We've spent years making small parts for other people's toys, and I want a product of our own to fill the toolroom and the assembly hall: a furry robot mouse for cats, about 300,000 a year. Owners are out all day and the cat is bored. The mouse has to run around by itself, with no remote, on wood, laminate and tiled floors with joints and cat hair. I'd like at least 0.25 m/s. It has to get out of corners on its own. When the cat flips it, it should be back on its feet within ten seconds at least eight times out of ten. One button sets the mode and switches it off. It goes to sleep after about five minutes and wakes when it's batted.

It should look like a mouse, with fur, ears, whiskers and a tail, and be small enough to carry off: no more than 75 mm long, 45 wide and 35 high without tail and whiskers, and no more than 25 g with cells in. Power is two LR44 cells, 3 V together, because we want to pack those with it. They are 11.6 mm across and 5.0 to 5.4 mm high depending on the brand. The owner changes them with a small screwdriver, and the door must not open without one or shed a loose screw.

It will be pounced on, bitten and dragged about. Use the lower small-parts pull from the toy standard, EN 71-1: tail, ears and battery door must each hold 50 N. Ex-works cost should be around €3.50 with cells, so every bought part has to earn its place. How we make it and what we buy in is up to you.

The designer's answer:

## A 0.2 N mouse that must survive 50 N

At 20 g the mouse weighs 0.2 N, and the pull test is 250 times that. Driving loads therefore set the motor and gears, and the cat sets the shafts, ears and door. Button cells sag under load, so I allow the motor about 0.07 A at stall.

The mouse must run, change heading and right itself. At €3.50 I want one motor to do all three.

| Question | Chosen | Alternative | Why it loses |
|---|---|---|---|
| Getting along | two wheels and a nose skid | vibrating feet | they run one way only, so the mouse stays in its corner |
| Turning | one motor; it turns when it reverses | a motor per wheel | a second motor, driver and gear train; over 0.1 A from the cells if both stall |
| Righting | bent tail turning on a shaft that rises 50° | the same tail on a level shaft | see below |
| Cells | side by side, low down | stacked | 4 g of cells sit 2.7 mm higher, lifting the centre of mass 0.5 mm, which costs righting |

## Speed from a 6 mm motor

The motor is a bought 6 × 12 mm coreless unit: 3 V, 30 ohm, 12,000 rpm. Three pairs of 9 and 27 teeth give 27:1, so the axle turns at 444 rpm. On 14 mm wheels that is 0.33 m/s.

Two stages would need 47-tooth gears. At module 0.3 their pitch radius is 7.05 mm, and the axle is only 7 mm above the floor.

The motor gives 1.8 V / 1257 rad/s = 1.4 mN m per ampere, or 0.10 mN m at 0.07 A. With half lost in the gears, the axle gets about 1.4 mN m, which is 0.2 N at the tread. Rolling at a tenth of the weight takes 0.02 N. The wheels carry two thirds of the weight, 0.13 N, so against a wall the tyres slip before the motor stalls.

The motor lies across the body above the axle. The four free-running gears turn on 1 mm steel pins. The 1.5 mm axle runs in 1.56 mm bores moulded in the gear case, with no separate bearings to buy.

## Turning by backing up

The right wheel is pressed on the axle. The left wheel runs free on it, and a disc with two soft pawls takes it along in forward running only.

A hinged TPU toe hangs on the left, 26 mm ahead of the axle, and trails at 15° from upright. When the mouse backs, the toe catches, stands up and lifts that side 0.2 mm. The right wheel then swings the mouse round it. The length of the reversal sets the new heading.

The toe needs a floor friction of about 0.3 (tan 15° = 0.27, plus its pin). On a slicker floor the mouse may back without turning much; the toe must then hang nearer upright.

## A tail that levers the mouse over

A level shaft would have to sit more than 12 mm up: its tail must reach past the 24 mm back when the mouse is upturned, yet miss the floor when it is upright. The motor is already at that height.

At 50° the shaft can start low. The bent tail sweeps a cone whose tip circle has a 28 mm radius. Upright, the tail stays about 8 mm off the floor. At the top of its turn the tip is 56 mm up, well beyond the back, so under an upturned mouse it presses on the floor.

An idler and a 9:20 bevel pair drive the tail at 0.41 of axle speed. That gives at most 1.4 / 0.41 = 3.4 mN m, or 0.12 N at the tip. This lifts one end of the mouse, not all of it. There is no slip clutch: if a cat holds the tail, it twists and the motor stalls.

## Where 50 N goes

- **Tail:** TPU is moulded over the steel shaft and through a 1.2 mm cross hole. There it sees 50 N / 2.3 mm² = 22 MPa in shear, still to be proven by pulling samples. The pull passes through a 2.8 mm collar into the gear case: 50 N / 2.8 mm² = 18 MPa. A pull straight back also bends the shaft, by my estimate to 265 MPa against some 400 for drawn wire.
- **Ears:** both are one piece, with a tab through the shell and an acetal key across it. Beside the key's slot the tab sees 50 N / 10.7 mm² = 5 MPa.
- **Door:** it has a hook behind each cell and an M2 screw in front. The screw runs into a steel nut, so changing cells does not wear out a plastic thread.

## Pieces and processes

At 300,000 a year tooling is cheap per piece, so nearly everything made here is moulded, headed or stamped.

| Pieces | Material | Process | What it asks of the shape |
|---|---|---|---|
| Chassis, shell, door, button, eyes | ABS | injection moulding | walls mostly 1 mm, 1° draft, studs for heat staking |
| Gear case halves, wheels, idler, crown gear, retainer, ear key | acetal | injection moulding | bores in the line of draw, but for one screw pilot |
| Motor pinion, first, compound and axle gears, tail pinion | PA6 | injection moulding | spur teeth in one half of the tool |
| Ears, pawl disc, toe, tail | TPU | injection moulding | the tail's tool holds its shaft |
| Tyres | natural rubber | compression moulding | a groove that strips off its core |
| Axle, tail shaft | stainless steel 304 | cold heading | collars upset from wire |
| Three cell contacts | spring steel 301 | stamping | 0.1 mm strip |
| Fur cover | plush fabric | darts sewn, stretched over a form, pierced | one panel, two darts a flank |
| Board | FR4 | etched and placed | 0.8 mm, about 23 × 18 mm |

The motor, cells, switches, connector, pins, screws, nut, washer and threads are bought.

## Cells, board and leads

The cells sit in 11.9 mm pockets between sprung contacts, which take up the height difference between brands. The board lies above them. The contacts' tabs pass through it and are soldered, so the supply needs no wires.

A tact switch under the board meets the button, which is sunk 0.3 mm into a finger dish in the belly. A vibration switch feels a paw. A 100 µF capacitor, not in the model yet, is to hold up the logic while a starting motor drags the cells down: 1 mA for 50 ms costs it 0.5 V.

Two motor leads pass over a shelf on the gear case, clear of the tyre, to a keyed plug. No lead crosses a moving joint.

## Assembly and service

1. Press the pins into the right case half and the motor into the left, load gears, axle and tail in the open, close the case with two screws and add the wheels.
2. Stake the contacts and nut into the chassis, and add button and toe.
3. Screw in the gearbox, stake and solder the board, and plug in the motor.
4. Glue the cover on the shell, stake the eyes, and lock the ears with their key.
5. Thread the tail through the cover and close the body with two screws, which clamp the fur's hem.
6. Fit the cells and door.

The owner services only the cells.

## Check against the brief

| Target | Verdict |
|---|---|
| 75 × 45 × 35 mm | met: 65 long, about 38 over the pile, 31 at the ear tips |
| 25 g | met by estimate: about 20 g |
| 0.25 m/s | to be tested on part-used cells; 0.33 at the motor's rated speed, but 0.07 A at stall means 43 ohm with the cells, so at 0.04 A fresh ones give 0.33 × (3 − 0.04 × 43) / 1.8 = 0.23, a miss: friction must be cut until the mouse runs on under 0.037 A, as faster gearing would only draw more |
| Out of corners | to be tested, slick floors first |
| Tile joints | to be tested; the nose rides on a dome of 12 mm radius |
| Righting, 8 in 10 | to be tested, see below |
| Button, sleep, wake | to be tested; the switches are there, but the controller and motor driver are not yet modelled and the control program is still to be written |
| Two LR44, 3 V | met for 5.0 to 5.4 mm cells: by calculation the contacts press with 0.7 to 1.35 N |
| Door needs a tool, no loose screw | met: a nylon washer keeps the screw in the door |
| 50 N on the tail | to be tested; the motor's case half should yield from about 64 N under lasting load |
| 50 N on the ears | to be tested; the key has margin (at most 39 MPa in bending, against some 65 for acetal), but the tab's soft bar under it and the shell round them are unproven |
| 50 N on the door | to be tested; yield estimated from about 60 N under lasting load |
| Pouncing, bites, dragging, hair | to be tested; two posts carry a blow on the back to the gear case, but nothing is sealed; if hair winds up on the axle, the wheel wells need guards |
| 300,000 a year | not shown: the processes suit it, but one mouse every 24 s over 2,000 hours needs cavities and assembly stations worked out |
| €3.50 | not costed, so quotes and assembly times are needed before tooling; one motor, moulded bearings, no encoder and a one-panel cover serve it |

Righting is the weakest point. The mouse can stay on its flank on a slippery floor; the tail's tip may need more grip. If it comes to rest on both ear tips and the nose, the tail cannot reach the floor. Shorter ears, so that it tips off them, or a longer tail must cure that before release. Half a millimetre in the centre of mass may change the result, so only samples will settle it.

The eyes have no pull target. At 50 N their 1.5 mm stems would see 28 MPa and their 0.45 mm heads 24 MPa in shear, near the limit of ABS, so I would thicken the heads and test them too.

design.py (build123d, millimetres) builds the pieces and their assembly, and ends with product, the parts list, where each made piece names the folder of its shop programs. Its other words: bodies: what moves as one, the first standing still; joins: how the copies of a body hold; joints: a tree, each at 0 in the pose drawn; holds_by: the pair that keeps a setting, or hand, or load; lifted: off the floor for this move; stops: copies that meet at the end of a range; couples: gears, screws, belts and cables; followers: pushed along until they touch; rolls: how it runs on the floor; cables: drawn only; order: each copy with the way it comes from, and how far; show: about six seconds of the product at work; along: threaded on before the wire is fixed; bends: pressed aside as the other moves; in_place: wound, tied or threaded where it sits; yearly: how many are made in a year; spec: the ratings, loads, sizes and flows of such a product; turn: leaves its place by turning; drives: what moves each axis. Part 1 of 2:

FILE: design.py
"""Robotic plush mouse for cats. The nose lies at y = 0, the mouse's left side toward +x."""

import functools
import math
from bisect import bisect

from build123d import *


# ---- Mouldings and fits
WALL = 1.0
DRAFT = 1  # degrees
PLAY = 0.1  # between mouldings that sit together
SLIDE = 0.3  # on the diameter, where one moulding moves in another
RUN = 0.06  # on the diameter of a running fit
GRIP = 0.04  # on the diameter of a press fit
SNUG = 0.02  # the same for pins of 1 mm, and where a flat or a shoulder takes the load
LEAD_IN, BREAK = 0.3, 0.2  # chamfers of seats, and of edges and small shafts' ends
BLEND = 0.3  # inside corners
STUD_D, POST_D, STAKE_H, STAKE_D = 1.2, 2.0, 0.45, 2.0  # locating studs, the shell's posts, heat-staked heads

# ---- Body
LENGTH = 65
BELLY = 1.5  # floor clearance
RIM = BELLY + WALL  # the top of the chassis plate
FUR = 1.0  # plush with its pile laid flat
SHELL_RIM = RIM + FUR  # the hem is clamped between the two
SHELL_OUT = FUR + 0.02  # depths under the fur's surface; the rest is glue
SHELL_IN = SHELL_OUT + WALL
HEM_TUCK, HEM_ROUND = 0.9, 2.2  # how far the flank rounds in to the hem, and over what height
HEM_IN = SHELL_IN + PLAY  # the hem's edge
CHASSIS_INSET, CHASSIS_EDGE = 0.8, 0.7
LIP_H, LIP_INSET, LIP_Y = 1.9, SHELL_IN + 0.45, (10, 51)
ROWS = [  # y, half width, height of the back, fullness of the section
    (1, 3.6, 6.3, 2.0), (3, 6.4, 9.4, 2.0), (6, 8.8, 12.2, 2.0), (10.5, 11.5, 15.5, 2.0), (15.5, 13.8, 18.1, 2.1),
    (20, 15.2, 19.5, 2.2), (24, 16.1, 21.2, 2.2), (28, 16.8, 22.7, 2.2), (32, 17.3, 23.4, 2.2), (41.5, 18.6, 23.8, 2.25),
    (48, 17.6, 22.9, 2.25), (54, 15.2, 20.7, 2.25), (58.5, 12.2, 17.8, 2.2), (62.5, 7.5, 12.6, 2.1), (64.3, 3.9, 7.6, 2.0)]
BACK_Z = max(row[2] for row in ROWS)
DARTS = [(30, 32.5), (39, 42)]  # y of each flank seam at the rim and at its upper end
DART_RISE, DART_ROLL, DART_HALF = 60, 0.3, 1.4  # degrees up the flank, height of the rolls beside it, half their distance
NAP_H, NAP_L, NAP_STEP = 0.3, 5, 2  # tufts of the pile: height, length, degrees from one to the next

# ---- Face
EYE_D, EYE_SKIRT = 4.6, 0.3
EYE_Y, EYE_ANGLE = 10.6, 57  # degrees up the section
EYE_STEM = 1.5
NOSE_Y, NOSE_W, NOSE_H, STITCHES = (1.4, 6.2), 3.6, 0.8, 10
THREAD_D = 0.5
WHISKER_ROOTS = [(6.2, 44), (3.3, 29)]  # y and degrees up the section: upper, lower
KNOT_D, KNOT_DEPTH, KNOT_WINDOW = 1.4, 1.4, 2.4
LEFT_WHISKER = [[(8.4, 5.9, 12.1), (10.3, 6.1, 13.1), (14.5, 6.8, 13.6), (19, 7.3, 14.2), (23.3, 8.2, 14)],
                [(9.8, 1.9, 4.7), (13.2, -0.1, 3.5), (16.9, -3.5, 2), (20.3, -5.7, 1.1), (23.8, -6.6, 0.8)]]
RIGHT_WHISKER = [[(-9.7, 5.8, 10.1), (-14, 5.4, 10.9), (-19.3, 5.1, 10.9), (-24.5, 5.1, 11.3)],
                 [(-7.2, -0.6, 5), (-8.3, -4.8, 4.9), (-9.4, -10.5, 3.4), (-10, -15.8, 1.8), (-10.8, -20.4, 0.8)]]

# ---- Ears: outlines of the left one, from the bottom of the notch, on the front face
EAR_AT, EAR_LEAN, EAR_T, EAR_EDGE = (0, 19.7, 21.9), 23, 2.5, 0.7
EAR_OUTLINE = [(0, 0.2), (1.1, 0.7), (1.5, 2), (2, 4.4), (3.4, 6.8), (6, 8.8), (10, 9.8), (13.8, 9.1), (16.3, 6.9), (17, 4.2),
               (16, 1.2), (13.5, -1.6), (10.5, -3), (8, -3.4), (6.8, -4), (6.5, -5.5)]
EAR_FOOT = -8
DISH = [(2.5, 2.2), (3.9, 5.9), (6.5, 7.9), (10, 8.8), (13.4, 8.2), (15.4, 6.4), (16, 4.2), (15.1, 1.6), (12.9, -0.9), (10.2, -2.1), (7, -2.3), (3.9, -0.8)]
DISH_CENTRE = (9.2, 3.3)
DISH_ROWS = [(-0.1, 1.02), (0.35, 0.91), (0.75, 0.77), (1.1, 0.55), (1.33, 0.3), (1.4, 0.08)]  # depth, share of the outline
EAR_BED = 0.2  # how deep the bridge lies in the pile
EAR_TAB_W, EAR_TAB_Y, EAR_TAB_Z, EAR_SEAT = 9.6, (18.9, 21), (12.1, 19.9), 15.3
EAR_KEY_W, EAR_KEY_T, EAR_KEY_BARB, EAR_KEY_NOSE, EAR_KEY_HEAD = 4.4, 1.2, 0.5, 2.2, (7, 2.4)
EAR_SLIT = (11.2, 2.7)  # in the fur
# The pile lies flat at the eyes, the ears and the nose: y, degrees from and to, reach
PRESSED = [(EYE_Y, EYE_ANGLE - 4, EYE_ANGLE + 4, 1.6), (EAR_AT[1], 66, 90, 1.3), (sum(NOSE_Y) / 2, 85, 90, 1.5)]

# ---- Gear train. Sketches lie across the axle (rearward, up)
AXLE_Y, AXLE_D = 48, 1.5
WHEEL_D, WHEEL_W, TRACK = 14, 2.6, 19.2
MODULE, PRESSURE, BACKLASH = 0.3, math.radians(20), 0.025
# Teeth, profile shift, tip radius. At standard centres the contact ratio is 1.36, and 1.19 with all play taken up
PINION, GEAR = (9, 0.4, 1.75), (27, -0.4, 4.23)
AXLE_PINION, IDLER_GEAR, TAIL_GEAR = (11, 0.3, 2.04), (22, -0.3, 3.51), (12, 0.3, 2.19)
STAGE_ANGLES = (156, 58, 0)  # axle to second gear, second to first gear, first gear to motor
IDLER_ANGLES = (-4, -10)  # axle to idler, idler to tail pinion
FACE, GAP, GEAR_ROOM = 1.0, 0.2, 0.3
CASE_RIGHT, CASE_LEFT = -5, 3.9  # inside, from the joint face
IDLER_X = CASE_RIGHT + PLAY  # the right faces of the wheels
AXLE_GEAR_X = IDLER_X + FACE + GAP
SECOND_X, FIRST_X = -1.9, -6.4
PINIONS_X = (AXLE_GEAR_X - PLAY, SECOND_X + FACE + PLAY)  # where the pinions of the second and the first gear end
CHAMBER_X = FIRST_X - GEAR_ROOM
PIN_D, PIN_L, STUB_L, PIN_RUN, PIN_SLIP = 1.0, 10, 4, 0.05, 0.02  # ISO 2338
PIN_X, TAIL_PIN_X, PIN_LIP, PIN_VENT = -7.6, -6.8, 0.4, 0.5  # the shoulders that they are pressed down to
BOSS_D, THRUST_D, THRUST_OFF, FORK_HALF = 2.9, 1.6, (1.6, 78), 3.6
MOTOR_D, MOTOR_L, MOTOR_SHAFT_D, MOTOR_SHAFT_L, END_CAP = 6, 12, 0.8, 1.5, 0.4
MOTOR_X, MOTOR_PINION_L, MOTOR_FLAT = CASE_RIGHT, 1.3, 0.25
MOTOR_LIP_X = MOTOR_X + MOTOR_L + PLAY
MOTOR_GRIP_X, MOTOR_SEAT_L, MOTOR_LIP_D, MOTOR_CUP_ANGLE = 1, 1.1, 4.6, 55
CASE_FOOT, CASE_CORNER, CASE_EDGE, CASE_FRONT = (-7.5, 14), 0.5, 0.7, -6.7
CASE_REAR = [(1.2, 14.1), (6.1, 11.3)]  # its outline in plan, inside the rump: from the joint face, behind the axle
CASE_SCREWS, CASE_SCREW_L, CASE_SCREW_SEAT = [(-8.4, 10.4), (8.4, 5.8)], 8, 3
CASE_MOUNT = (1.9, 3.8)  # the screw from the belly: x, behind the axle
CASE_GUIDES, GUIDE_H = [(1, -3.5), (-1, -3.5), (-1, 7.5)], 1.2  # side, behind the axle
LEAD_REST = (-5, -1, 6.6, 2.6)  # the shelf that keeps the motor's leads off the tyre: from, to, height, reach

# ---- Wheels and one-way clutch
AXLE_Z = WHEEL_D / 2
WHEEL_IN, WHEEL_OUT = (TRACK - WHEEL_W) / 2, (TRACK + WHEEL_W) / 2
RIM_R, RIDGE, RIDGE_FLATS, HUB_R = 5.75, 0.3, 4, 1.7
TYRE_STRETCH, TYRE_EDGE = 0.1, 0.6  # on the radius
WHEEL_WELL = (3.6, 12, 0.4)  # width, length, corner
RATCHET_TEETH, RATCHET_ROOT, RATCHET_TIP, RATCHET_W = 15, 4.8, 4.5, 1.2
PAWLS, PAWL_T, PAWL_SWEEP, PAWL_L = 2, 0.6, 95, 1.8
FREE_HUB_X, PAWL_X = 6.1, WHEEL_OUT - RATCHET_W + PLAY
RETAINER_L = 1.4
AXLE_END = PAWL_X + PAWL_L + RETAINER_L
SQUARE, KNURL_D, KNURL_GRIP, AXLE_COLLAR = 1.1, 1.6, 0.06, (2.4, 0.6)

# ---- Tail drive, by stations along the tail shaft from the apex of the bevel gears
TAIL_RISE = 50  # so steep that the bent tail sweeps a wide cone: under the upturned mouse, and clear of the floor when it is upright
BEVEL_MODULE, BEVEL_TEETH, CROWN_TEETH, BEVEL_SHIFT, BEVEL_FACE = 0.35, 9, 20, 0.4, 1.1
BEVEL_R, CROWN_R, CROWN_HUB_R, CROWN_HUB, CROWN_BACK = 2.0, 3.55, 1.6, 0.4, 2.8
COLLAR_D, COLLAR = 2.8, (2.3, 2.95)
SHAFT_D, SADDLE = 2.0, (COLLAR[1] + PLAY, 4.3)  # the end float lets the bevel wheel back out of a tight mesh
PIVOT_D, PIVOT = 1.2, (-3.45, -2.4)  # the lower journal
CROWN_SEAT_D, CROWN_FLAT = 1.6, PIVOT_D / 2 + SNUG  # the journal passes the flat, in the die and in the gear
EYELET_HOLE, EYELET_AT, SHAFT_END = 1.2, 6.1, 7.1  # the cross hole that the tail is moulded through
SLEEVE_D, SLEEVE, TAIL_HOLE, NOTCH_W, NOTCH_TOP = 3.4, (SADDLE[1] + PLAY, 6.6), 4.2, 4.4, 13.3
# ---- Tail: its centre line from the bend at its root to its tip. The root arches 2 mm up, to clear the fur as it turns
TAIL_ROOT_D, TAIL_TIP_D, TAIL_BEND = 2.6, 1.6, 7.3
TAIL_PATH = [(0.3, 64.8, 12.5), (1.4, 69, 10.7), (2, 72.8, 9.7), (1.1, 76.8, 10.7), (-2.1, 81.9, 13), (-6.1, 87.4, 15.9),
             (-10.7, 92.6, 18.9), (-15.3, 96.9, 22), (-19.7, 100.4, 25.1)]

# ---- Cell bay for two LR44 (IEC 60086, 11.6 x 5.0 to 5.4), as far back as the gears allow
CELL_D, CELL_H, CELL_CAP_D, CELL_CAP_H, POCKET_D = 11.6, 5.4, 9.2, 0.4, 11.9
BAY_Y, CELL_PITCH = 32.8, 12.9
CELL_X = (-CELL_PITCH / 2, CELL_PITCH / 2)  # plus up, minus up
DOOR_T, DOOR_R, DOOR_CORNER, DOOR_NECK = 2.1, POCKET_D / 2 - 0.05, 0.9, 10
DOOR_TOP, DOOR_REAR = BELLY + DOOR_T, BAY_Y + 7.1
CELL_Z, ROOF = DOOR_TOP + PLAY, 9.9
DOOR_RECESS = DOOR_T + PLAY  # the door lies on its hooks and its lug, clear of the seat
HOOK_X, HOOK_L = (6.6, 11.4), 1.4
HOOK_LEAD = (0.8, 0.4)  # along and down: the hook enters its window with the door tilted
LUG, LUG_R, LUG_POCKET_D, LUG_SEAT = (0, BAY_Y - 8), 3.1, 6.7, 3.1
M2_D, M2_L, M2_HEAD_D, M2_HEAD_H = 2, 5, 4, 1.6  # ISO 7045 M2 x 5
NUT_AF, NUT_H, NUT_BOSS_D = 4, 1.6, 6.6  # ISO 4032 M2
NUT_LIP_D = 3.2
WASHER_D, WASHER_T = 4, 0.4
LUG_TOP = LUG_SEAT + WALL + WASHER_T
NUT_Z = LUG_TOP + WALL
STRIP_T, STRIP_W, STRIP_R = 0.1, 3.6, 0.75
CELL_STOP_D, CELL_STOP_R = 1.4, 3.2  # pads that stop a knocked cell before it sets a leaf
SIGN_Y, SIGN_L, SIGN_W, SIGN_H = 3.4, 3, 0.7, 0.3  # the polarity signs in the roof
CONTACT_STUD_D = 1.4
TAB_X, TAB_W, TAB_H, TAB_NECK = -5.4, 1.2, 3, 0.2  # along the contact, from the cell's centre
CONTACT_STUD_X, TONGUE_X, TONGUE_ANGLE = -3.3, -2.3, 15
# Degrees that each leaf is bent further than it sits. Both end over the cell's centre: 1.35 N on a cell of 5.4, 0.7 N on one of 5.0
TONGUE_PRELOAD, BRIDGE_PRELOAD = 3.5, 8.5
BRIDGE_Z, BRIDGE_FLAT, BRIDGE_ANGLE, BRIDGE_STUDS = 2.8, 2.4, 11, (-1.3, 1.3)
BRIDGE_WAY = (15.4, STRIP_W + 2 * GEAR_ROOM)

# ---- Board and button
BOARD_Z, BOARD_T, BOARD_Y = 11.4, 0.8, 30.8
BOARD_OUTLINE = [(-8.9, -11.3), (-5.5, -11.3), (-5.5, -7.2), (-4.5, -6.6), (9.2, -6.6), (11.4, -3), (11.4, 6.3), (-11.4, 6.3), (-11.4, -3), (-9.4, -7), (-9.4, -10.7)]
BOARD_POSTS, BOARD_REST = [(-9.6, -1.2), (9.6, -2)], (-3, 4)
BOARD_HOLE, TAB_HOLE = STUD_D + GAP, TAB_W + GAP
TAB_PADS = [(x, BAY_Y + TAB_X - STRIP_T / 2 - BOARD_Y) for x in CELL_X]
LEAD_D = 0.6
SOCKET_AT, SOCKET_SIZE = (8, 3.4), (4, 4.25, 2.9)  # JST SH, two poles, side entry
PLUG_SIZE, PLUG_GRIP, PLUG_PITCH = (2.9, 3, 1.9), 2, 1
BUTTON_AT, BUTTON_D, BUTTON_Z, GUIDE_TOP = (-7.4, 22.6), 3.2, BELLY + 0.3, 6.5
FINGER_D, FINGER_DEPTH = 6, 1.1  # the dish in which the button lies sunk
SWITCH_TRAVEL, BUTTON_FREE = 0.3, 0.3  # the free travel keeps the switch open at every tolerance
BUTTON_TRAVEL = BUTTON_FREE + SWITCH_TRAVEL
SWITCH_SIZE, SWITCH_KEY_D, SWITCH_KEY_Z = (2.8, 4.2, 1.6), 1.5, 1.0
SENSOR_AT, SENSOR_SIZE = (0.8, -4.8), (5.5, 2.2, 2.0)
BOARD_SWITCH_Z = BOARD_Z - SWITCH_SIZE[2]

# ---- Underside
BODY_SCREWS, SCREW_SEAT, SCREW_HEAD_ROOM, SCREW_BOSS_D = [(0, 6.2), (7, 56.9)], 3, 3.5, 5.1
SCREW_D, SCREW_L, PILOT_D, PILOT_L = 1.7, 5, 1.35, 5.7  # thread-forming screw for plastics
SCREW_HEAD = (3.2, 1.4, 1.4)  # across, high; the point's length
SKID_Y, SKID_R = 14.6, 12  # a dome that rides over the joints of a tiled floor
SPRAG_AT, SPRAG_T, SPRAG_TOE_R, SPRAG_RAKE = (TRACK / 2, 21.8, 7), 1.5, 0.5, 15
SPRAG_HUB_R, SPRAG_CHEEK_R, SPRAG_SWING = 1.2, 1.6, (-17, 12)

BASE = (Align.CENTER, Align.CENTER, Align.MIN)


def polar(r, degrees):
    return Vector(r, 0).rotate(Axis.Z, degrees)


def stage(driver, follower, degrees):
    """From one gear's centre to the next."""
    return polar(MODULE * (driver[0] + follower[0]) / 2, degrees)


SECOND = stage(GEAR, PINION, STAGE_ANGLES[0])
FIRST = SECOND + stage(GEAR, PINION, STAGE_ANGLES[1])
MOTOR = FIRST + stage(GEAR, PINION, STAGE_ANGLES[2])
IDLER = stage(AXLE_PINION, IDLER_GEAR, IDLER_ANGLES[0])
APEX = IDLER + stage(IDLER_GEAR, TAIL_GEAR, IDLER_ANGLES[1])
CASE_FLOOR = RIM - AXLE_Z
DRIVE = Location(Plane((0, AXLE_Y, AXLE_Z), x_dir=(0, 1, 0), z_dir=(1, 0, 0)))
TAIL_WAY = Vector(0, 1, 0).rotate(Axis.X, TAIL_RISE)
TAIL_SHAFT = Location(Plane((0, AXLE_Y + APEX.X, AXLE_Z + APEX.Y), x_dir=(1, 0, 0), z_dir=TAIL_WAY))
TAIL = Pos(TAIL_SHAFT.position + TAIL_WAY * EYELET_AT)
EARS = Pos(EAR_AT) * Rot(90 - EAR_LEAN, 0, 0)
MOUNT_SCREW = (CASE_MOUNT[0], AXLE_Y + CASE_MOUNT[1])


def lean(height):
    return abs(height) * math.tan(math.radians(DRAFT))


def post(at, d, foot, tip, mode=Mode.ADD):
    """A boss or cored hole along z, of diameter d at its tip, with draft toward its foot."""
    radii = (d / 2 + lean(tip - foot), d / 2)[::1 if tip > foot else -1]
    with Locations((*tuple(at)[:2], min(foot, tip))):
        Cone(*radii, abs(tip - foot), align=BASE, mode=mode)


def rod(at, d, z0, z1, mode=Mode.ADD):
    """A plain round seat or pin along z."""
    with Locations((*tuple(at)[:2], min(z0, z1))):
        Cylinder(d / 2, abs(z1 - z0), align=BASE, mode=mode)


def block(xs, ys, zs, mode=Mode.ADD):
    with Locations((sum(xs) / 2, sum(ys) / 2, sum(zs) / 2)):
        Box(*(abs(b - a) for a, b in (xs, ys, zs)), mode=mode)


def bore(at, d, mouth, end, lead=LEAD_IN):
    """A seat with a lead-in at its mouth."""
    rod(at, d, mouth, end, Mode.SUBTRACT)
    with Locations(Pos(*tuple(at)[:2], mouth) * Rot(0 if end > mouth else 180, 0, 0)):
        Cone(d / 2 + lead, d / 2, lead, align=BASE, mode=Mode.SUBTRACT)


def square_bore(side, mouth, end):
    """A seat for a square end of the axle, with a lead-in at its mouth."""
    rows = (mouth, side + 2 * LEAD_IN), (mouth + math.copysign(LEAD_IN, end - mouth), side), (end, side)
    loft([Face.make_rect(w, w, Plane.XY.offset(z)) for z, w in rows], ruled=True, mode=Mode.SUBTRACT)


def stud(at, foot, grip, staked, d, head):
    """A stud through a part of thickness grip (negative: downward), as staked, or as moulded with its lead-in."""
    way = math.copysign(1, grip)
    end = foot + grip + way * STAKE_H * (1 if staked else (head / d) ** 2)
    rod(at, d, foot, end)
    if staked:
        rod(at, head, foot + grip, end)
    else:
        with Locations(Pos(*tuple(at)[:2], end) * Rot(0 if way > 0 else 180, 0, 0)):
            Cone(d / 2, d / 2 - LEAD_IN, LEAD_IN, align=BASE)


# ======== The body's form

def between(table, y):
    k = min(max(bisect([p[0] for p in table], y), 1), len(table) - 1)
    (y0, a), (y1, b) = table[k - 1], table[k]
    return a + (b - a) * (y - y0) / (y1 - y0)


@functools.cache
def contour(column, depth):
    """The plan (column 1) or the line of the back (column 2), so deep under the fur's surface."""
    points = [(0, 0), *((row[0], row[column] - BELLY * (column - 1)) for row in ROWS), (LENGTH, 0)]
    line = Edge.make_spline(points, tangents=[(0, 1), (0, -1)], scale=False)
    places = [(line @ (k / 400), line % (k / 400)) for k in range(401)]
    return [(p.X + depth * t.Y, p.Y - depth * t.X) for p, t in places]


def skin(y, angle, depth=0):
    """The point of the section at y that lies so many degrees up from the left rim."""
    half, high = (between(contour(column, depth), y) for column in (1, 2))
    n = between([(0, 2), *((row[0], row[3]) for row in ROWS), (LENGTH, 2)], y)
    way = polar(1, angle)
    way /= (abs(way.X) ** n + abs(way.Y) ** n) ** (1 / n)
    return Vector(half * way.X, y, BELLY + high * way.Y)


def outward(y, angle):
    return (skin(y + 0.2, angle) - skin(y - 0.2, angle)).cross(skin(y, angle + 1) - skin(y, angle - 1)).normalized()


def stations(depth, count):
    return [LENGTH / 2 - (LENGTH / 2 - depth) * math.cos(math.radians(2 + 176 * k / (count - 1))) for k in range(count)]


def lofted(rows, floor):
    """The solid under rows of points, each an arch from the left rim to the right, cut off at floor."""
    sections = []
    for points in rows:
        rise = Vector(0, 0, (points[1] - points[0]).length)
        arch = Edge.make_spline(points, [rise, -rise], parameters=list(range(len(points))), scale=False)
        sections.append(Wire([arch, Edge.make_line(points[-1], points[0])]))
    return (Solid.make_loft(sections) & Solid.make_box(LENGTH, 2 * LENGTH, LENGTH, Plane((-LENGTH / 2, -LENGTH / 2, floor)))).solid()


@functools.cache
def dome(depth, floor=RIM):
    """All of the body that lies deeper than depth."""
    return lofted([[skin(y, angle, depth) for angle in range(0, 181, 15)] for y in stations(depth, 36)], floor)


def pile(y, angle):
    """How far the plush stands up: tufts that lie rearward, and a roll on each side of a dart."""
    up, lock = min(angle, 180 - angle), round(angle / NAP_STEP)
    tuft = 0.5 + 0.5 * math.sin(2 * math.pi * y / (NAP_L + lock % 3) + 2.4 * lock * lock)
    height = NAP_H * tuft * min(y / 14, (LENGTH - y) / 8, 1) ** 0.7
    for low, high in DARTS:
        off = (y - low - (high - low) * (up / DART_RISE) ** 2) / DART_HALF
        strength = max(1 - (up / DART_RISE) ** 4, 0)
        height += strength * (DART_ROLL * off ** 2 * math.exp(1 - off ** 2) - height * math.exp(-off ** 2))
    pressed = min(max(math.hypot(y - at_y, max(low - up, up - high, 0) / 4) / 1.5 - reach, 0) for at_y, low, high, reach in PRESSED)
    return height * min(up / 4, pressed, 1)


@functools.cache
def plush(depth, floor=RIM, tuck=0):
    """The body with its nap and darts. Its flanks round in to the hem by tuck."""
    rows = []
    for y in stations(depth, 96):
        centre, half = Vector(0, y, BELLY), skin(y, 0, depth).X
        places = [(skin(y, angle, depth), pile(y, angle)) for angle in range(0, 181, NAP_STEP)]
        points = [p + (p - centre).normalized() * height for p, height in places]
        rows.append([p - Vector(p.X / max(half, 14) * tuck * (max(RIM + HEM_ROUND - p.Z, 0) / HEM_ROUND) ** 2, 0, 0) for p in points])
    return lofted(rows, floor)


def plan(depth, z):
    """The body's outline in plan, so deep under the fur's surface."""
    side = [(skin(y, 0, depth).X, y, z) for y in stations(depth, 20)[1:-1]]
    return Face(Wire([Edge.make_spline([(0, depth, z), *side, (0, LENGTH - depth, z), *((-x, y, z) for x, y, z in side[::-1])], periodic=True)]))


def strand(points, d):
    path = Edge.make_spline(points)
    return Solid.sweep(Face(Wire.make_circle(d / 2, Plane(path @ 0, z_dir=path % 0))), Wire([path]))


def eye_seat(side):
    """On the shell's outside, with z along the eye's axis."""
    angle = EYE_ANGLE if side > 0 else 180 - EYE_ANGLE
    return Location(Plane(skin(EYE_Y, angle) - outward(EYE_Y, angle) * SHELL_OUT, z_dir=outward(EYE_Y, angle)))


def under_whiskers(side, share, depth):
    """So deep under the fur, that share of the way from the upper root to the lower."""
    y, angle = (a + (b - a) * share for a, b in zip(*WHISKER_ROOTS))
    point = skin(y, angle) - outward(y, angle) * depth
    return Vector(side * point.X, point.Y, point.Z)


EYES = [eye_seat(side) for side in (1, -1)]


# ======== Outside

def make_fur_cover():
    """One panel of plush. Its hem is turned in under the shell's rim, where the chassis clamps it."""
    with BuildPart() as fur:
        add(plush(0, tuck=HEM_TUCK))
        add(dome(FUR, SHELL_RIM), mode=Mode.SUBTRACT)
        extrude(plan(HEM_IN, BELLY), SHELL_RIM - BELLY, dir=(0, 0, 1), mode=Mode.SUBTRACT)
        with Locations(*EYES):
            Cylinder(EYE_D / 2, 3 * FUR, mode=Mode.SUBTRACT)
        with BuildSketch(Plane.XY.offset(EAR_SEAT)):
            with Locations((0, sum(EAR_TAB_Y) / 2)):
                SlotOverall(*EAR_SLIT)
        extrude(amount=EAR_AT[2] - EAR_SEAT, mode=Mode.SUBTRACT)
        with Locations(TAIL_SHAFT):
            rod((0, 0), TAIL_HOLE, SLEEVE[0], 2 * TAIL_BEND, Mode.SUBTRACT)
    return fur.part


def make_nose():
    """Satin stitch: a raised oval, ribbed by its stitches."""
    ribs, count = [], 4 * STITCHES
    for k in range(count + 1):
        turn = math.radians(8 + 164 * k / count)
        y = NOSE_Y[0] + (NOSE_Y[1] - NOSE_Y[0]) * ((1 - math.cos(turn)) / 2) ** 1.2
        full = math.sin(turn) * (1 + 0.025 * math.sin(turn) ** 2 * math.cos(k * math.pi / 2))
        across = Plane(skin(y, 90) - outward(y, 90) * 0.1, x_dir=(1, 0, 0), z_dir=outward(y, 90).cross(Vector(1, 0, 0)))
        ribs.append(Wire.make_ellipse(NOSE_W / 2 * full, NOSE_H * full, across))
    with BuildPart() as nose:
        add(Solid.make_loft(ribs, ruled=True))
        add(dome(0.1), mode=Mode.SUBTRACT)
    return nose.part


def whisker(side, ends):
    """One thread: in at the upper root and out at the lower. Between them it is knotted behind the backing, and the knot is bedded in the cover's glue."""
    upper, knot, lower = (under_whiskers(side, *at) for at in ((0, -0.3), (0.5, KNOT_DEPTH), (1, -0.3)))
    with BuildPart() as thread:
        add(strand([*ends[0][::-1], upper, under_whiskers(side, 0.5, FUR), lower, *ends[1]], THREAD_D))
        with Locations(knot):
            Sphere(KNOT_D / 2)
    return thread.part


def make_left_whisker():
    return whisker(1, LEFT_WHISKER)


def make_right_whisker():
    return whisker(-1, RIGHT_WHISKER)


def make_eye(staked=True):
    with BuildPart() as eye:
        with BuildSketch(Plane.XZ):
            with Locations((0, EYE_SKIRT)):
                Circle(EYE_D / 2 - 0.02)
            Rectangle(EYE_D, EYE_D, align=(Align.MIN, Align.MIN), mode=Mode.INTERSECT)
        revolve(axis=Axis.Z)
        stud((0, 0), 0, -WALL - 0.06, staked, EYE_STEM, EYE_STEM + 1)
    return eye.part


def ear_slot():
    """The key's way through the ears' tab. Its top lies in the line of draw."""
    front, rear, top = EAR_TAB_Y[0] - GAP, EAR_TAB_Y[1], EAR_SEAT + PLAY
    rise = (rear - front) * math.tan(math.radians(EAR_LEAN + DRAFT))
    side = [(front, EAR_SEAT - EAR_KEY_T), (rear, EAR_SEAT - EAR_KEY_T), (rear, top), (front, top + rise)]
    half = (EAR_KEY_W + PLAY) / 2
    return Solid.extrude(Face(Wire.make_polygon([(-half, y, z) for y, z in side])), (2 * half, 0, 0))


def make_ears():
    """Built on their front face, with z forward."""
    with BuildPart() as tab:  # it reaches through the shell
        block((-EAR_TAB_W / 2, EAR_TAB_W / 2), EAR_TAB_Y, EAR_TAB_Z)
        chamfer(tab.edges().group_by(Axis.Z)[0].filter_by(Axis.Y), 2 * LEAD_IN)
        add(ear_slot(), mode=Mode.SUBTRACT)
    with BuildPart() as ears:
        with BuildSketch():
            with BuildLine():
                Spline(*((-x, y) for x, y in EAR_OUTLINE[:0:-1]), *EAR_OUTLINE)
                x, y = EAR_OUTLINE[-1]
                Polyline((x, y), (x, EAR_FOOT), (-x, EAR_FOOT), (-x, y))
            make_face()
        extrude(amount=-EAR_T)
        fillet(ears.edges().filter_by(GeomType.BSPLINE), EAR_EDGE)
        centre = Vector(DISH_CENTRE)
        dish = Solid.make_loft([Wire([Edge.make_spline([centre + (Vector(p) - centre) * share - Vector(0, 0, depth) for p in DISH], periodic=True)])
                                for depth, share in DISH_ROWS])
        add([dish, dish.mirror(Plane.YZ)], mode=Mode.SUBTRACT)
        add(EARS.inverse() * dome(EAR_BED), mode=Mode.SUBTRACT)
        add(EARS.inverse() * tab.part)
    return ears.part


def make_ear_key():
    """Pushed through the ears' tab under the shell's collar, until its barbs come out in front"""
    half, front, rear = EAR_KEY_W / 2, EAR_TAB_Y[0] - PLAY / 2, EAR_TAB_Y[1] + PLAY / 2
    side = [(half - LEAD_IN, front - EAR_KEY_NOSE), (half + EAR_KEY_BARB, front - LEAD_IN), (half + EAR_KEY_BARB, front), (half, front),
            (half, rear), (EAR_KEY_HEAD[0] / 2, rear), (EAR_KEY_HEAD[0] / 2, rear + EAR_KEY_HEAD[1])]
    with BuildPart() as key:
        with BuildSketch():
            Polygon(*side, *((-x, y) for x, y in side[::-1]), align=None)
        extrude(amount=EAR_KEY_T)
    return key.part


def tail_line():
    """About the centre of the eyelet."""
    points = [TAIL_WAY * (TAIL_BEND - EYELET_AT), *(Vector(at) - TAIL.position for at in TAIL_PATH)]
    return Edge.make_spline(points, tangents=[TAIL_WAY, (points[-1] - points[-2]).normalized()], scale=False)


def make_tail(cored=True):
    """Moulded over its shaft, through the eyelet. At 95 Shore A (50 MPa) it is springy enough to lever the mouse off its back."""
    line, count = tail_line(), 48
    rings = []
    for share in (k / count for k in range(count + 1)):
        way, d = line % share, TAIL_TIP_D + (TAIL_ROOT_D - TAIL_TIP_D) * (1 - share) ** 2
        rings.append(Wire.make_circle(d / 2, Plane(line @ share, x_dir=way.cross(Vector(0, 0, 1)), z_dir=way)))
    with BuildPart() as sleeve:
        with BuildSketch(Plane.XZ):
            Polygon((0, SLEEVE[0]), *((SLEEVE_D / 2, z) for z in SLEEVE), (TAIL_ROOT_D / 2 + SNUG, TAIL_BEND + PLAY), (0, TAIL_BEND + PLAY), align=None)
        revolve(axis=Axis.Z)
    with BuildPart() as tail:
        add(Solid.make_loft(rings))
        fillet(tail.faces().sort_by(Axis.Y)[-1].edges(), TAIL_TIP_D / 3)
        with Locations(TAIL.inverse() * TAIL_SHAFT):
            add(sleeve.part)
            if cored:
                add(make_tail_shaft(), mode=Mode.SUBTRACT)
    return tail.part


SPRAG_TOE = Vector(math.tan(math.radians(SPRAG_RAKE)), -1) * (SPRAG_AT[2] - SPRAG_TOE_R)


def sprag_flank(swing, way, z):
    """The y of the sprag's front (-1) or rear (1) flank at height z."""
    slope = math.radians(SPRAG_RAKE + swing) - way * math.asin((SPRAG_HUB_R - SPRAG_TOE_R) / SPRAG_TOE.length)
    return SPRAG_AT[1] + (SPRAG_AT[2] - z) * math.tan(slope) + way * SPRAG_HUB_R / math.cos(slope)


def make_sprag():
    """A hinged rubber toe: it trails in forward running. When the mouse backs it bites, from a friction of 0.29, stands up 0.2 and drags the left side."""
    with BuildPart() as sprag:
        with BuildSketch(Plane.YZ):
            add(hull([(Vector(), SPRAG_HUB_R), (SPRAG_TOE, SPRAG_TOE_R)], 0, 0))
            Circle((PIN_D - 2 * GRIP) / 2, mode=Mode.SUBTRACT)  # it grips its pin
        extrude(amount=SPRAG_T / 2, both=True)
    return sprag.part


# ======== Shell, chassis and door

def tail_notch():
    """It is open to the rim, so that the shell comes down over the tail."""
    with BuildPart() as notch:
        with BuildSketch(Plane.XZ.offset(-LENGTH)):
            SlotOverall(2 * NOTCH_TOP, NOTCH_W, rotation=90)
        extrude(amount=LENGTH - TAIL_SHAFT.position.Y)
    return notch.part


def knot_notch(side):
    """A whisker's knot lies in it."""
    ends = [Vector(*tuple(under_whiskers(side, 0.5, depth))[:2]) for depth in (KNOT_DEPTH, -WALL)]
    with BuildPart() as notch:
        tub([(end, KNOT_WINDOW / 2) for end in ends], 0, SHELL_RIM, BACK_Z / 2)
    return notch.part


def make_shell():
    slot = (EAR_TAB_W + GAP, EAR_TAB_Y[1] - EAR_TAB_Y[0] + GAP)
    with BuildPart() as bosses:
        for at in BODY_SCREWS:
            post(at, 2 * SCREW_D, BACK_Z, SCREW_SEAT + WALL)
        for side in (1, -1):  # posts that carry a load on the back down to the axle
            post((side * POST_D, AXLE_Y + FIRST.X), POST_D, BACK_Z, AXLE_Z + FIRST.Y + GEAR_R + WALL + GAP)
        post(BUTTON_AT, POST_D, BACK_Z, BOARD_Z + BOARD_T + PLAY / 2)  # backs the switch
        with BuildSketch(Plane.XY.offset(EAR_SEAT)):  # the collar on which the ears' key bears
            with Locations((0, sum(EAR_TAB_Y) / 2)):
                RectangleRounded(*(size + 2 * WALL for size in slot), WALL)
        extrude(amount=BACK_Z - EAR_SEAT, taper=-DRAFT)
        add(dome(SHELL_OUT + WALL / 2), mode=Mode.INTERSECT)
    with BuildPart() as shell:
        add(dome(SHELL_OUT, SHELL_RIM))
        add(dome(SHELL_IN), mode=Mode.SUBTRACT)
        add(bosses.part)
        for at in BODY_SCREWS:
            bore(at, PILOT_D, SCREW_SEAT + WALL, SCREW_SEAT + PILOT_L)
        with BuildSketch(Plane.XY.offset(EAR_SEAT)):
            with Locations((0, sum(EAR_TAB_Y) / 2)):
                Rectangle(*slot)
        extrude(amount=BACK_Z - EAR_SEAT, taper=-DRAFT, mode=Mode.SUBTRACT)
        for seat in map(Plane, EYES):  # slots in the line of draw
            with BuildSketch(Plane(seat.origin - seat.z_dir * WALL / 2)):
                SlotOverall(EYE_STEM + 0.5, EYE_STEM + PLAY, rotation=math.degrees(math.atan2(seat.z_dir.Y, seat.z_dir.X)))
            extrude(amount=2 * WALL, both=True, mode=Mode.SUBTRACT)
        add([knot_notch(1), knot_notch(-1), tail_notch()], mode=Mode.SUBTRACT)
    return shell.part


def door_outline(grow):
    half, front = CELL_PITCH / 2 + DOOR_R + grow, BAY_Y - DOOR_R - grow
    with BuildSketch() as outline:
        with Locations((0, front)):
            Rectangle(2 * half, DOOR_REAR + grow - front, align=(Align.CENTER, Align.MIN))
        fillet(outline.vertices().group_by(Axis.Y)[0], DOOR_R + grow)
        fillet(outline.vertices().group_by(Axis.Y)[-1], DOOR_CORNER + grow)
        add(hull([(Vector(LUG), LUG_R - GAP), (Vector(0, BAY_Y - DOOR_R / 2), DOOR_NECK / 2)], grow, 0))
    return outline.sketch


def skid(wall):
    """The dome under the nose, or the hollow so far inside it."""
    with BuildPart() as cap:
        with BuildSketch(Plane.XZ.offset(-SKID_Y)):
            with Locations((0, SKID_R)):
                Circle(SKID_R - wall)
            Rectangle(SKID_R, BELLY + wall, align=(Align.MIN, Align.MIN), mode=Mode.INTERSECT)
        revolve(axis=Axis((0, SKID_Y, 0), (0, 0, 1)))
    return cap.part


def sprag_pin_hole(reach):
    x, y, z = SPRAG_AT
    return Solid.make_cylinder((PIN_D + PLAY) / 2, reach, Plane((x - STUB_L / 2, y, z), z_dir=(1, 0, 0)))


# The rim of the nut's pocket as moulded, before it is staked over the nut
NUT_RIM = STAKE_H * (NUT_BOSS_D ** 2 - NUT_LIP_D ** 2) / (NUT_BOSS_D ** 2 - 2 * math.sqrt(3) / math.pi * (NUT_AF + PLAY) ** 2)


def make_chassis(staked=True):
    """The rim shows under the fur."""
    with BuildPart() as lips:  # they locate the shell, and end beside the tyres
        extrude(plan(LIP_INSET, RIM), LIP_H, dir=(0, 0, 1))
        extrude(plan(LIP_INSET + WALL, RIM), LIP_H, dir=(0, 0, 1), mode=Mode.SUBTRACT)
        block((-LENGTH, LENGTH), LIP_Y, (BELLY, BACK_Z), Mode.INTERSECT)
        chamfer(lips.edges().group_by(Axis.Z)[-1], LEAD_IN)
    with BuildPart() as chassis:
        extrude(plan(CHASSIS_INSET, BELLY), WALL, dir=(0, 0, 1))
        fillet(chassis.edges().group_by(Axis.Z)[0], CHASSIS_EDGE)
        add(lips.part)
        add(skid(0))
        add(skid(WALL), mode=Mode.SUBTRACT)

        # what stands on the plate
        extrude(Pos(0, 0, RIM) * door_outline(SLIDE / 2 + WALL), DOOR_RECESS, dir=(0, 0, 1))
        for x in CELL_X:
            post((x, BAY_Y), POCKET_D + 2 * WALL, RIM, ROOF + WALL)
        post(LUG, LUG_POCKET_D + 2 * WALL, RIM, NUT_Z)
        rod(LUG, NUT_BOSS_D, NUT_Z, NUT_Z + NUT_H + (STAKE_H if staked else NUT_RIM))
        post(BUTTON_AT, BUTTON_D + SLIDE + 2 * WALL, RIM, GUIDE_TOP)
        for at in (*BODY_SCREWS, MOUNT_SCREW):
            post(at, SCREW_BOSS_D, RIM, SCREW_SEAT + WALL)
        x, y, z = SPRAG_AT
        half = (SPRAG_T + SLIDE) / 2
        with BuildSketch(Plane.YZ.offset(x)):
            add(hull([(Vector(y, z), SPRAG_CHEEK_R), (Vector(y, RIM), SPRAG_CHEEK_R + BREAK)], 0, 0))
            split(bisect_by=Plane.XZ.offset(-RIM), keep=Keep.BOTTOM)
        extrude(amount=STUB_L / 2, both=True)
        block((x - half, x + half), (y - 2 * SPRAG_HUB_R, y + 2 * SPRAG_HUB_R), (RIM, BACK_Z), Mode.SUBTRACT)
        block((x - half, x + half), (sprag_flank(SPRAG_SWING[0], -1, RIM), sprag_flank(SPRAG_SWING[1], 1, BELLY)), (BELLY, RIM), Mode.SUBTRACT)
        add(sprag_pin_hole(STUB_L), mode=Mode.SUBTRACT)
        for x, y in (*BOARD_POSTS, BOARD_REST):
            post((x, BOARD_Y + y), 2 * STUD_D, ROOF + WALL, BOARD_Z)
        for x, y in BOARD_POSTS:
            stud((x, BOARD_Y + y), BOARD_Z, BOARD_T, staked, STUD_D, STAKE_D)
        for side, y in CASE_GUIDES:
            x = (CASE_LEFT if side > 0 else CASE_RIGHT) + side * (WALL + PLAY / 2)
            side_view = [(0, 0), (WALL, 0), (WALL, GUIDE_H), (LEAD_IN, GUIDE_H), (0, GUIDE_H - LEAD_IN)]
            extrude(Face(Wire.make_polygon([(x + side * u, AXLE_Y + y, RIM + v) for u, v in side_view])), WALL / 2, both=True)

        # cell bay, door seat and nut pocket
        extrude(Pos(0, 0, BELLY) * door_outline(SLIDE / 2), DOOR_RECESS, dir=(0, 0, 1), mode=Mode.SUBTRACT)
        for x in CELL_X:
            post((x, BAY_Y), POCKET_D, DOOR_TOP, ROOF, Mode.SUBTRACT)
            block((x - TAB_W / 2 - PLAY, x + TAB_W / 2 + PLAY), (BAY_Y + TAB_X - LEAD_IN, BAY_Y + TAB_X + BEND_R), (ROOF, ROOF + WALL), Mode.SUBTRACT)
            stud((x, BAY_Y + CONTACT_STUD_X), ROOF, -STRIP_T, staked, CONTACT_STUD_D, STAKE_D)
            for side in (1, -1):
                rod((x + side * CELL_STOP_R, BAY_Y), CELL_STOP_D, CELL_Z + CELL_H + PLAY, ROOF)
            block([math.copysign(u, x) for u in (HOOK_X[0] - GAP, HOOK_X[1] + GAP)], (DOOR_REAR + SLIDE / 2, DOOR_REAR + HOOK_L + GAP), (RIM, ROOF), Mode.SUBTRACT)
        with BuildSketch(Plane.XY.offset(ROOF)):  # which pole goes in first
            with Locations(*((x, BAY_Y + SIGN_Y) for x in CELL_X)):
                Rectangle(SIGN_L, SIGN_W)
            with Locations((CELL_X[0], BAY_Y + SIGN_Y)):
                Rectangle(SIGN_W, SIGN_L)
        extrude(amount=-SIGN_H)
        post(LUG, LUG_POCKET_D, BELLY, LUG_TOP, Mode.SUBTRACT)
        rod(LUG, M2_D + GAP, RIM, NUT_Z, Mode.SUBTRACT)
        with BuildSketch(Plane.XY.offset(NUT_Z)):
            with Locations(LUG):
                RegularPolygon((NUT_AF + PLAY) / 2, 6, major_radius=False)
        extrude(amount=NUT_H + (0 if staked else NUT_RIM), mode=Mode.SUBTRACT)
        rod(LUG, NUT_LIP_D, NUT_Z, NUT_Z + NUT_H + STAKE_H, Mode.SUBTRACT)

        # openings
        post(BUTTON_AT, BUTTON_D + SLIDE, BELLY, GUIDE_TOP, Mode.SUBTRACT)
        with Locations((*BUTTON_AT, BELLY)):
            Cone(FINGER_D / 2, BUTTON_D / 2, FINGER_DEPTH, align=BASE, mode=Mode.SUBTRACT)
        for at in (*BODY_SCREWS, MOUNT_SCREW):
            post(at, SCREW_HEAD_ROOM, BELLY, SCREW_SEAT, Mode.SUBTRACT)
            rod(at, SCREW_D + GAP, SCREW_SEAT, SCREW_SEAT + WALL, Mode.SUBTRACT)
        with BuildSketch(Plane.XY.offset(BELLY)):
            with Locations((TRACK / 2, AXLE_Y), (-TRACK / 2, AXLE_Y)):
                RectangleRounded(*WHEEL_WELL)
        extrude(amount=WALL, mode=Mode.SUBTRACT)
    return chassis.part


def make_door(staked=True):
    """A hook behind each cell and the screw between them in front"""
    with BuildPart() as door:
        extrude(Pos(0, 0, BELLY) * door_outline(0), DOOR_T, dir=(0, 0, 1))
        chamfer(door.edges().group_by(Axis.Z)[-1], BREAK)
        hook = [(-WALL, RIM), (HOOK_L, RIM), (HOOK_L, DOOR_TOP - HOOK_LEAD[1]), (HOOK_L - HOOK_LEAD[0], DOOR_TOP), (-WALL, DOOR_TOP)]
        with BuildSketch(*(Plane.YZ.offset(x) for x in (HOOK_X[0], -HOOK_X[1]))):
            Polygon(*((DOOR_REAR + y, z) for y, z in hook), align=None)
        extrude(amount=HOOK_X[1] - HOOK_X[0])
        post(LUG, 2 * LUG_R, BELLY, LUG_TOP)
        rod(LUG, WASHER_D + PLAY, LUG_SEAT + WALL, LUG_TOP, Mode.SUBTRACT)
        post(LUG, M2_HEAD_D + GAP, BELLY, LUG_SEAT, Mode.SUBTRACT)
        rod(LUG, M2_D + PLAY, LUG_SEAT, LUG_SEAT + WALL, Mode.SUBTRACT)
        with BuildSketch(Plane.XY.offset(BRIDGE_Z)):
            with Locations((0, BAY_Y)):
                RectangleRounded(*BRIDGE_WAY, BLEND)
        extrude(amount=DOOR_TOP - BRIDGE_Z, mode=Mode.SUBTRACT)
        for x in BRIDGE_STUDS:
            stud((x, BAY_Y), BRIDGE_Z, STRIP_T, staked, CONTACT_STUD_D, STAKE_D)
    return door.part


def make_button():
    with BuildPart() as button:
        post((0, 0), BUTTON_D - 2 * lean(GUIDE_TOP - BUTTON_Z), GUIDE_TOP, BUTTON_Z)
        chamfer(button.edges().group_by(Axis.Z)[0], LEAD_IN)
        rod((0, 0), BUTTON_D + 1.2, GUIDE_TOP, GUIDE_TOP + WALL)
        post((0, 0), SWITCH_SIZE[0] - GAP, GUIDE_TOP + WALL, BOARD_SWITCH_Z - BUTTON_TRAVEL)
    return button.part


# ======== Gear case: a hood in two halves, which the chassis closes from below

def hull(circles, grow, z):
    """The outline of a band round the circles (centre, radius), which are given counter-clockwise."""
    edges, count = [], len(circles)
    ways = []
    for (a, ra), (b, rb) in zip(circles, circles[1:] + circles[:1]):
        ways.append(math.degrees(math.atan2((b - a).Y, (b - a).X) - math.acos((ra - rb) / (b - a).length)))
    on = lambda k, angle: circles[k % count][0] + polar(circles[k % count][1] + grow, angle) + Vector(0, 0, z)
    for k in range(count):
        turn = (ways[k] - ways[k - 1]) % 360
        edges.append(Edge.make_three_point_arc(on(k, ways[k - 1]), on(k, ways[k] - turn / 2), on(k, ways[k])))
        edges.append(Edge.make_line(on(k, ways[k]), on(k + 1, ways[k])))
    return Face(Wire(edges))

def tub(circles, grow, mouth, floor, mode=Mode.ADD, edge=0):
    """With draft from its floor, whose edge may be chamfered."""
    rows = [(grow + lean(mouth - floor), mouth), (grow, floor - math.copysign(edge, floor - mouth)), *([(grow - edge, floor)] if edge else [])]
    loft([hull(circles, *row) for row in rows], ruled=True, mode=mode)


def by_tail(station, forward):
    """A place in the case's sketches: along the tail shaft, and square to it, up and forward."""
    return APEX + Vector(station, forward).rotate(Axis.Z, TAIL_RISE)


def along_tail(sides, z0, z1):
    """A rib of the case, between two stations and two distances from the tail shaft."""
    (near, far), (back, forward) = sides
    corners = [by_tail(*at) + Vector(0, 0, z0) for at in ((near, back), (far, back), (far, forward), (near, forward))]
    extrude(Face(Wire.make_polygon(corners)), abs(z1 - z0), dir=(0, 0, z1 - z0))


GEAR_R = GEAR[2] + GEAR_ROOM
FOOT = [(Vector(y, CASE_FLOOR - WALL), CASE_CORNER) for y in CASE_FOOT]
HOODS = [[FOOT[0], (Vector(IDLER.X, CASE_FLOOR - WALL), CASE_CORNER), (MOTOR, MOTOR_D / 2 + PLAY), (FIRST, GEAR_R), (SECOND, GEAR_R)],
         [*FOOT, *((by_tail(SADDLE[0] + PLAY - CASE_CORNER, forward), CASE_CORNER) for forward in (-CROWN_R - WALL, 2 * CROWN_R + WALL))]]
CHAMBER = [(FIRST, GEAR_R), (MOTOR, PINION[2] + GEAR_ROOM)]
SHAFT_IN_CASE = DRIVE.inverse() * TAIL_SHAFT
THRUST_POST = IDLER + polar(*THRUST_OFF)
MOUNT_PILOT = DRIVE.inverse() * Pos(*MOUNT_SCREW, 0)
PIVOT_R = (PIVOT_D + RUN) / 2
PIN_SEATS = [(FIRST, FIRST_X - PLAY, PIN_X), (SECOND, PINIONS_X[0] - PLAY, PIN_X), (IDLER, CASE_RIGHT, PIN_X), (APEX, IDLER_X - SNUG, TAIL_PIN_X)]  # mouth, end


def hood(inside, boss):
    """What both halves begin with: the hood, the screws' bosses and half of the tail shaft's upper bearing."""
    side = math.copysign(1, inside)
    front, rear = map(Vector, CASE_SCREWS)
    for circles in HOODS:
        tub(circles, WALL, 0, inside + side * WALL, edge=CASE_EDGE)
    tub([(front, SCREW_D), (FIRST, GEAR_R)], 0, 0, side * WALL)
    tub([(front, WALL / 2), (FIRST, WALL / 2)], 0, 0, boss)
    tub([(rear, SCREW_D), (by_tail(SADDLE[1] - WALL / 2, SHAFT_D), WALL / 2)], 0, 0, side * CASE_SCREW_SEAT)  # takes a pull on the tail to the screw
    for at in CASE_SCREWS:
        post(at, 2 * SCREW_D, 0, boss)
    for circles in HOODS:
        tub(circles, 0, 0, inside, Mode.SUBTRACT)
    post(rear, 2 * SCREW_D - GAP, inside, 0)
    along_tail([(SADDLE[0], SADDLE[1]), (-SHAFT_D, SHAFT_D)], 0, inside)
    with Locations(SHAFT_IN_CASE):
        rod((0, 0), SHAFT_D + RUN, CROWN_BACK, TAIL_BEND, Mode.SUBTRACT)


def rump():
    """What lies behind the case."""
    edge = [*CASE_REAR, (TRACK, CASE_REAR[-1][1]), (TRACK, AXLE_Y)]
    corners = [(y, -BACK_Z, x) for x, y in (*edge, *((-x, y) for x, y in edge[::-1]))]
    return Solid.extrude(Face(Wire.make_polygon(corners)), (0, 2 * BACK_Z, 0))


def trim_case():
    """The chassis closes the case from below, the cell bay in front and the shell behind."""
    block((-AXLE_Y, AXLE_Y), (CASE_FLOOR, -AXLE_Y), (-TRACK, TRACK), Mode.SUBTRACT)
    block((-AXLE_Y, CASE_FRONT), (CASE_FLOOR, BOARD_Z - AXLE_Z), (-TRACK, TRACK), Mode.SUBTRACT)
    add(rump(), mode=Mode.SUBTRACT)


def make_gear_case():
    """The right half. Its four pins are pressed in, and all gears are put on them in the open."""
    with BuildPart() as case:
        tub(CHAMBER, WALL - PLAY, CASE_RIGHT, CHAMBER_X - WALL + PLAY, edge=CASE_EDGE)
        hood(CASE_RIGHT, CASE_RIGHT)
        rod(MOTOR, MOTOR_D + 2 * WALL, CASE_RIGHT, MOTOR_X + MOTOR_SEAT_L)  # the seat that holds the pinion in mesh
        bore(MOTOR, MOTOR_D + GRIP, MOTOR_X + MOTOR_SEAT_L, MOTOR_X)
        rod(IDLER, 2 * (IDLER_GEAR[2] + GEAR_ROOM), CASE_RIGHT, MOTOR_X + MOTOR_SEAT_L, Mode.SUBTRACT)
        rod((0, 0), 2 * HUB_R, PLAY - WHEEL_IN, CASE_RIGHT)
        rod(SECOND, BOSS_D, CASE_RIGHT, PINIONS_X[0] - PLAY)
        for at, _, end in PIN_SEATS:
            rod(at, BOSS_D - GAP, end - PIN_LIP, CASE_RIGHT)
        tub(CHAMBER, -PLAY, PINIONS_X[0], CHAMBER_X, Mode.SUBTRACT)
        rod(FIRST, BOSS_D - GAP, CHAMBER_X, FIRST_X - PLAY)
        rod(APEX, BOSS_D - GAP, CASE_RIGHT, IDLER_X - SNUG)
        for at, mouth, end in PIN_SEATS:
            bore(at, PIN_D - SNUG, mouth, end)
            rod(at, PIN_VENT, end, end - PIN_LIP, Mode.SUBTRACT)
        bore((0, 0), AXLE_D + RUN, CASE_RIGHT, -WHEEL_IN)
        for at in CASE_SCREWS:
            bore(at, PILOT_D, 0, CASE_RIGHT - WALL)
        along_tail([PIVOT, (-PIVOT_R, PIVOT_R)], CASE_RIGHT, -PIVOT_R)  # the finger that shuts the tail shaft's lower bearing
        trim_case()
    return case.part


def make_motor_case():
    """The left half, which grips the motor and closes over the axle and the two long pins."""
    outer, seat = CASE_LEFT + WALL, SCREW_SEAT + WALL - AXLE_Z
    with BuildPart() as cup:  # its lip shuts the motor in; the far side is left open for the shell
        post(MOTOR, MOTOR_D + 2 * WALL - GAP, CASE_LEFT, MOTOR_LIP_X + WALL - GAP)
        split(bisect_by=Plane(MOTOR, z_dir=polar(1, MOTOR_CUP_ANGLE)), keep=Keep.BOTTOM)
    with BuildPart() as case:
        hood(CASE_LEFT, CASE_SCREW_SEAT)
        add(cup.part)
        rod(MOTOR, MOTOR_D + 2 * WALL, MOTOR_GRIP_X, CASE_LEFT)
        post((0, 0), 2 * HUB_R, CASE_LEFT, FREE_HUB_X - PLAY)
        for at, x in ((FIRST, PINIONS_X[1]), (SECOND, SECOND_X + FACE)):
            post(at, BOSS_D, CASE_LEFT, x + PLAY)
            bore(at, PIN_D + PIN_SLIP, x + PLAY, PIN_X + PIN_L + GAP, 0.4)
        post(THRUST_POST, THRUST_D, CASE_LEFT, IDLER_X + FACE + PLAY)  # keeps the idler on its pin
        tub([(at, THRUST_D / 2 - PLAY) for at in (THRUST_POST, IDLER + Vector(2 * GAP, 0))], 0, CASE_LEFT, PIN_X + STUB_L + PLAY)  # and the pin in its seat
        for at in CASE_SCREWS:
            post(at, SCREW_HEAD_ROOM, FREE_HUB_X, CASE_SCREW_SEAT, Mode.SUBTRACT)
            rod(at, SCREW_D + GAP, 0, CASE_SCREW_SEAT, Mode.SUBTRACT)
        block((CASE_MOUNT[1] - SCREW_D, CASE_MOUNT[1] + SCREW_D), (seat, MOTOR.Y - MOTOR_D / 2 - WALL / 2), (CASE_MOUNT[0] - SCREW_D, CASE_LEFT))
        with Locations(MOUNT_PILOT):
            bore((0, 0), PILOT_D, SCREW_SEAT + WALL, SCREW_SEAT + PILOT_L)
        along_tail([PIVOT, (-FORK_HALF, FORK_HALF)], -PIVOT_R, CASE_LEFT)  # the fork of the tail shaft's lower bearing
        with Locations(SHAFT_IN_CASE):
            rod((0, 0), 2 * PIVOT_R, *PIVOT, Mode.SUBTRACT)
            block((-PIVOT_R, 0), (-PIVOT_R, PIVOT_R), PIVOT, Mode.SUBTRACT)
        block(LEAD_REST[:2], (LEAD_REST[2] - WALL, LEAD_REST[2]), (outer, outer + LEAD_REST[3]))
        block((CASE_MOUNT[1] - SCREW_BOSS_D / 2, AXLE_Y), (CASE_FLOOR, seat + PLAY), (CASE_LEFT, outer), Mode.SUBTRACT)  # over the chassis' bosses
        bore(MOTOR, MOTOR_D - GRIP, MOTOR_GRIP_X, MOTOR_LIP_X)
        rod(MOTOR, MOTOR_LIP_D, MOTOR_LIP_X, MOTOR_LIP_X + WALL, Mode.SUBTRACT)
        bore((0, 0), AXLE_D + RUN, CASE_LEFT, FREE_HUB_X, 0.4)
        trim_case()
    return case.part


# ======== Gears and shafts. All teeth and bores run in silicone grease

def half_tooth(teeth, shift, r, module=MODULE):
    """Half the angle of an involute tooth at radius r, in degrees."""
    pitch = module * teeth / 2
    involute = lambda radius: math.tan(a := math.acos(min(pitch * math.cos(PRESSURE) / radius, 1))) - a
    return math.degrees((module * (math.pi / 2 + 2 * shift * math.tan(PRESSURE)) - BACKLASH) / (2 * pitch) + involute(pitch) - involute(r))


def spur(teeth, shift, tip):
    pitch, step = MODULE * teeth / 2, 360 / teeth
    root = pitch - MODULE * (1.25 - shift)
    foot = pitch * math.cos(PRESSURE)
    flank = [(r, half_tooth(teeth, shift, r)) for r in (foot, 0.6 * foot + 0.4 * tip, tip)]
    edges = []
    for k in range(teeth):
        up, down = [polar(r, k * step - h) for r, h in flank], [polar(r, k * step + h) for r, h in flank[::-1]]
        wide = flank[0][1]
        gap = [down[-1], polar(root, k * step + 1.05 * wide), polar(root, (k + 1) * step - 1.05 * wide), polar(foot, (k + 1) * step - wide)]
        edges += [Edge.make_three_point_arc(*up), Edge.make_line(up[-1], down[0]), Edge.make_three_point_arc(*down)]
        edges += [Edge.make_line(a, b) for a, b in zip(gap, gap[1:])]
    return Face(Wire(edges))


def bevel(teeth, mate, shift):
    """A straight bevel gear with its apex at the origin: one tooth, which runs out behind, and the slope of its root cone (radius over z)."""
    cone, reach = math.atan2(teeth, mate), BEVEL_MODULE * math.hypot(teeth, mate) / 2
    count = teeth / math.cos(cone)  # of the spur gear that lies on the back cone
    pitch, depth = BEVEL_MODULE * count / 2, BEVEL_MODULE * (1.25 - shift)
    foot, tip = max(pitch * math.cos(PRESSURE), pitch - depth), pitch + BEVEL_MODULE * (0.95 + shift)
    flank = [polar(r, half_tooth(count, shift, r, BEVEL_MODULE)) - Vector(pitch, 0) for r in (foot, 0.6 * foot + 0.4 * tip, tip)]
    side = [Vector(-depth - PLAY, flank[0].Y), *flank]
    other = [Vector(p.X, -p.Y) for p in side]
    section = Face(Wire([*(Edge.make_three_point_arc(*points[1:]) for points in (side, other)),
                         *(Edge.make_line(*ends) for ends in (side[:2], other[:2], (side[0], other[0]), (side[-1], other[-1])))]))
    ends = [Rot(0, math.degrees(cone), 0) * Pos(0, 0, far) * section.scale(far / reach, about=(0, 0, 0))
            for far in (reach - BEVEL_FACE, reach + BEVEL_FACE)]
    return Solid.make_loft([end.outer_wire() for end in ends], ruled=True), math.tan(cone - math.atan(depth / reach))


def make_motor_pinion():
    with BuildPart() as pinion:
        extrude(spur(*PINION), MOTOR_PINION_L)
        bore((0, 0), MOTOR_SHAFT_D - SNUG / 2, MOTOR_PINION_L, 0, BREAK)
        block((MOTOR_FLAT, MOTOR_SHAFT_D / 2), (-MOTOR_SHAFT_D / 2, MOTOR_SHAFT_D / 2), (0, MOTOR_PINION_L - BREAK))
    return pinion.part


def wheel_and_pinion(length):
    with BuildPart() as gear:
        extrude(spur(*GEAR), FACE)
        extrude(spur(*PINION), length)
        bore((0, 0), PIN_D + PIN_RUN, 0, length, BREAK)
    return gear.part


def make_first_gear():
    return wheel_and_pinion(PINIONS_X[1] - FIRST_X)


def make_compound_gear():
    return wheel_and_pinion(SECOND_X + FACE - PINIONS_X[0])


def make_axle_gear():
    """It slips over the plain axle, and is pressed over the knurl up to the collar."""
    with BuildPart() as gear:
        extrude(spur(*GEAR), FACE)
        extrude(spur(*AXLE_PINION), 2 * FACE + GAP)
        bore((0, 0), KNURL_D - KNURL_GRIP, 0, 2 * FACE + GAP, BREAK)
    return gear.part


def make_idler():
    with BuildPart() as idler:
        extrude(spur(*IDLER_GEAR), FACE)
        bore((0, 0), PIN_D + PIN_RUN, 0, FACE, BREAK / 2)
    return idler.part


BEVEL_BACK = -IDLER_X - FACE - PLAY


def make_tail_pinion():
    """A bevel pinion with the spur gear that drives it. Its origin is the apex; its blind bore shuts its pin in."""
    tooth, slope = bevel(BEVEL_TEETH, CROWN_TEETH, BEVEL_SHIFT)
    front, nose = BEVEL_MODULE * CROWN_TEETH / 2 - BEVEL_FACE + PLAY, CROWN_HUB_R + GEAR_ROOM
    with BuildPart() as pinion:
        with PolarLocations(0, BEVEL_TEETH):
            add(tooth)
        rod((0, 0), 2 * BEVEL_R, front, BEVEL_BACK, Mode.INTERSECT)
        with Locations((0, 0, nose)):
            Cone(nose * slope, BEVEL_BACK * slope, BEVEL_BACK - nose, align=BASE)
        extrude(Pos(0, 0, BEVEL_BACK) * spur(*TAIL_GEAR), FACE + PLAY)
        bore((0, 0), PIN_D + PIN_RUN, -IDLER_X, -TAIL_PIN_X - STUB_L - PLAY, BREAK)
    return pinion.part
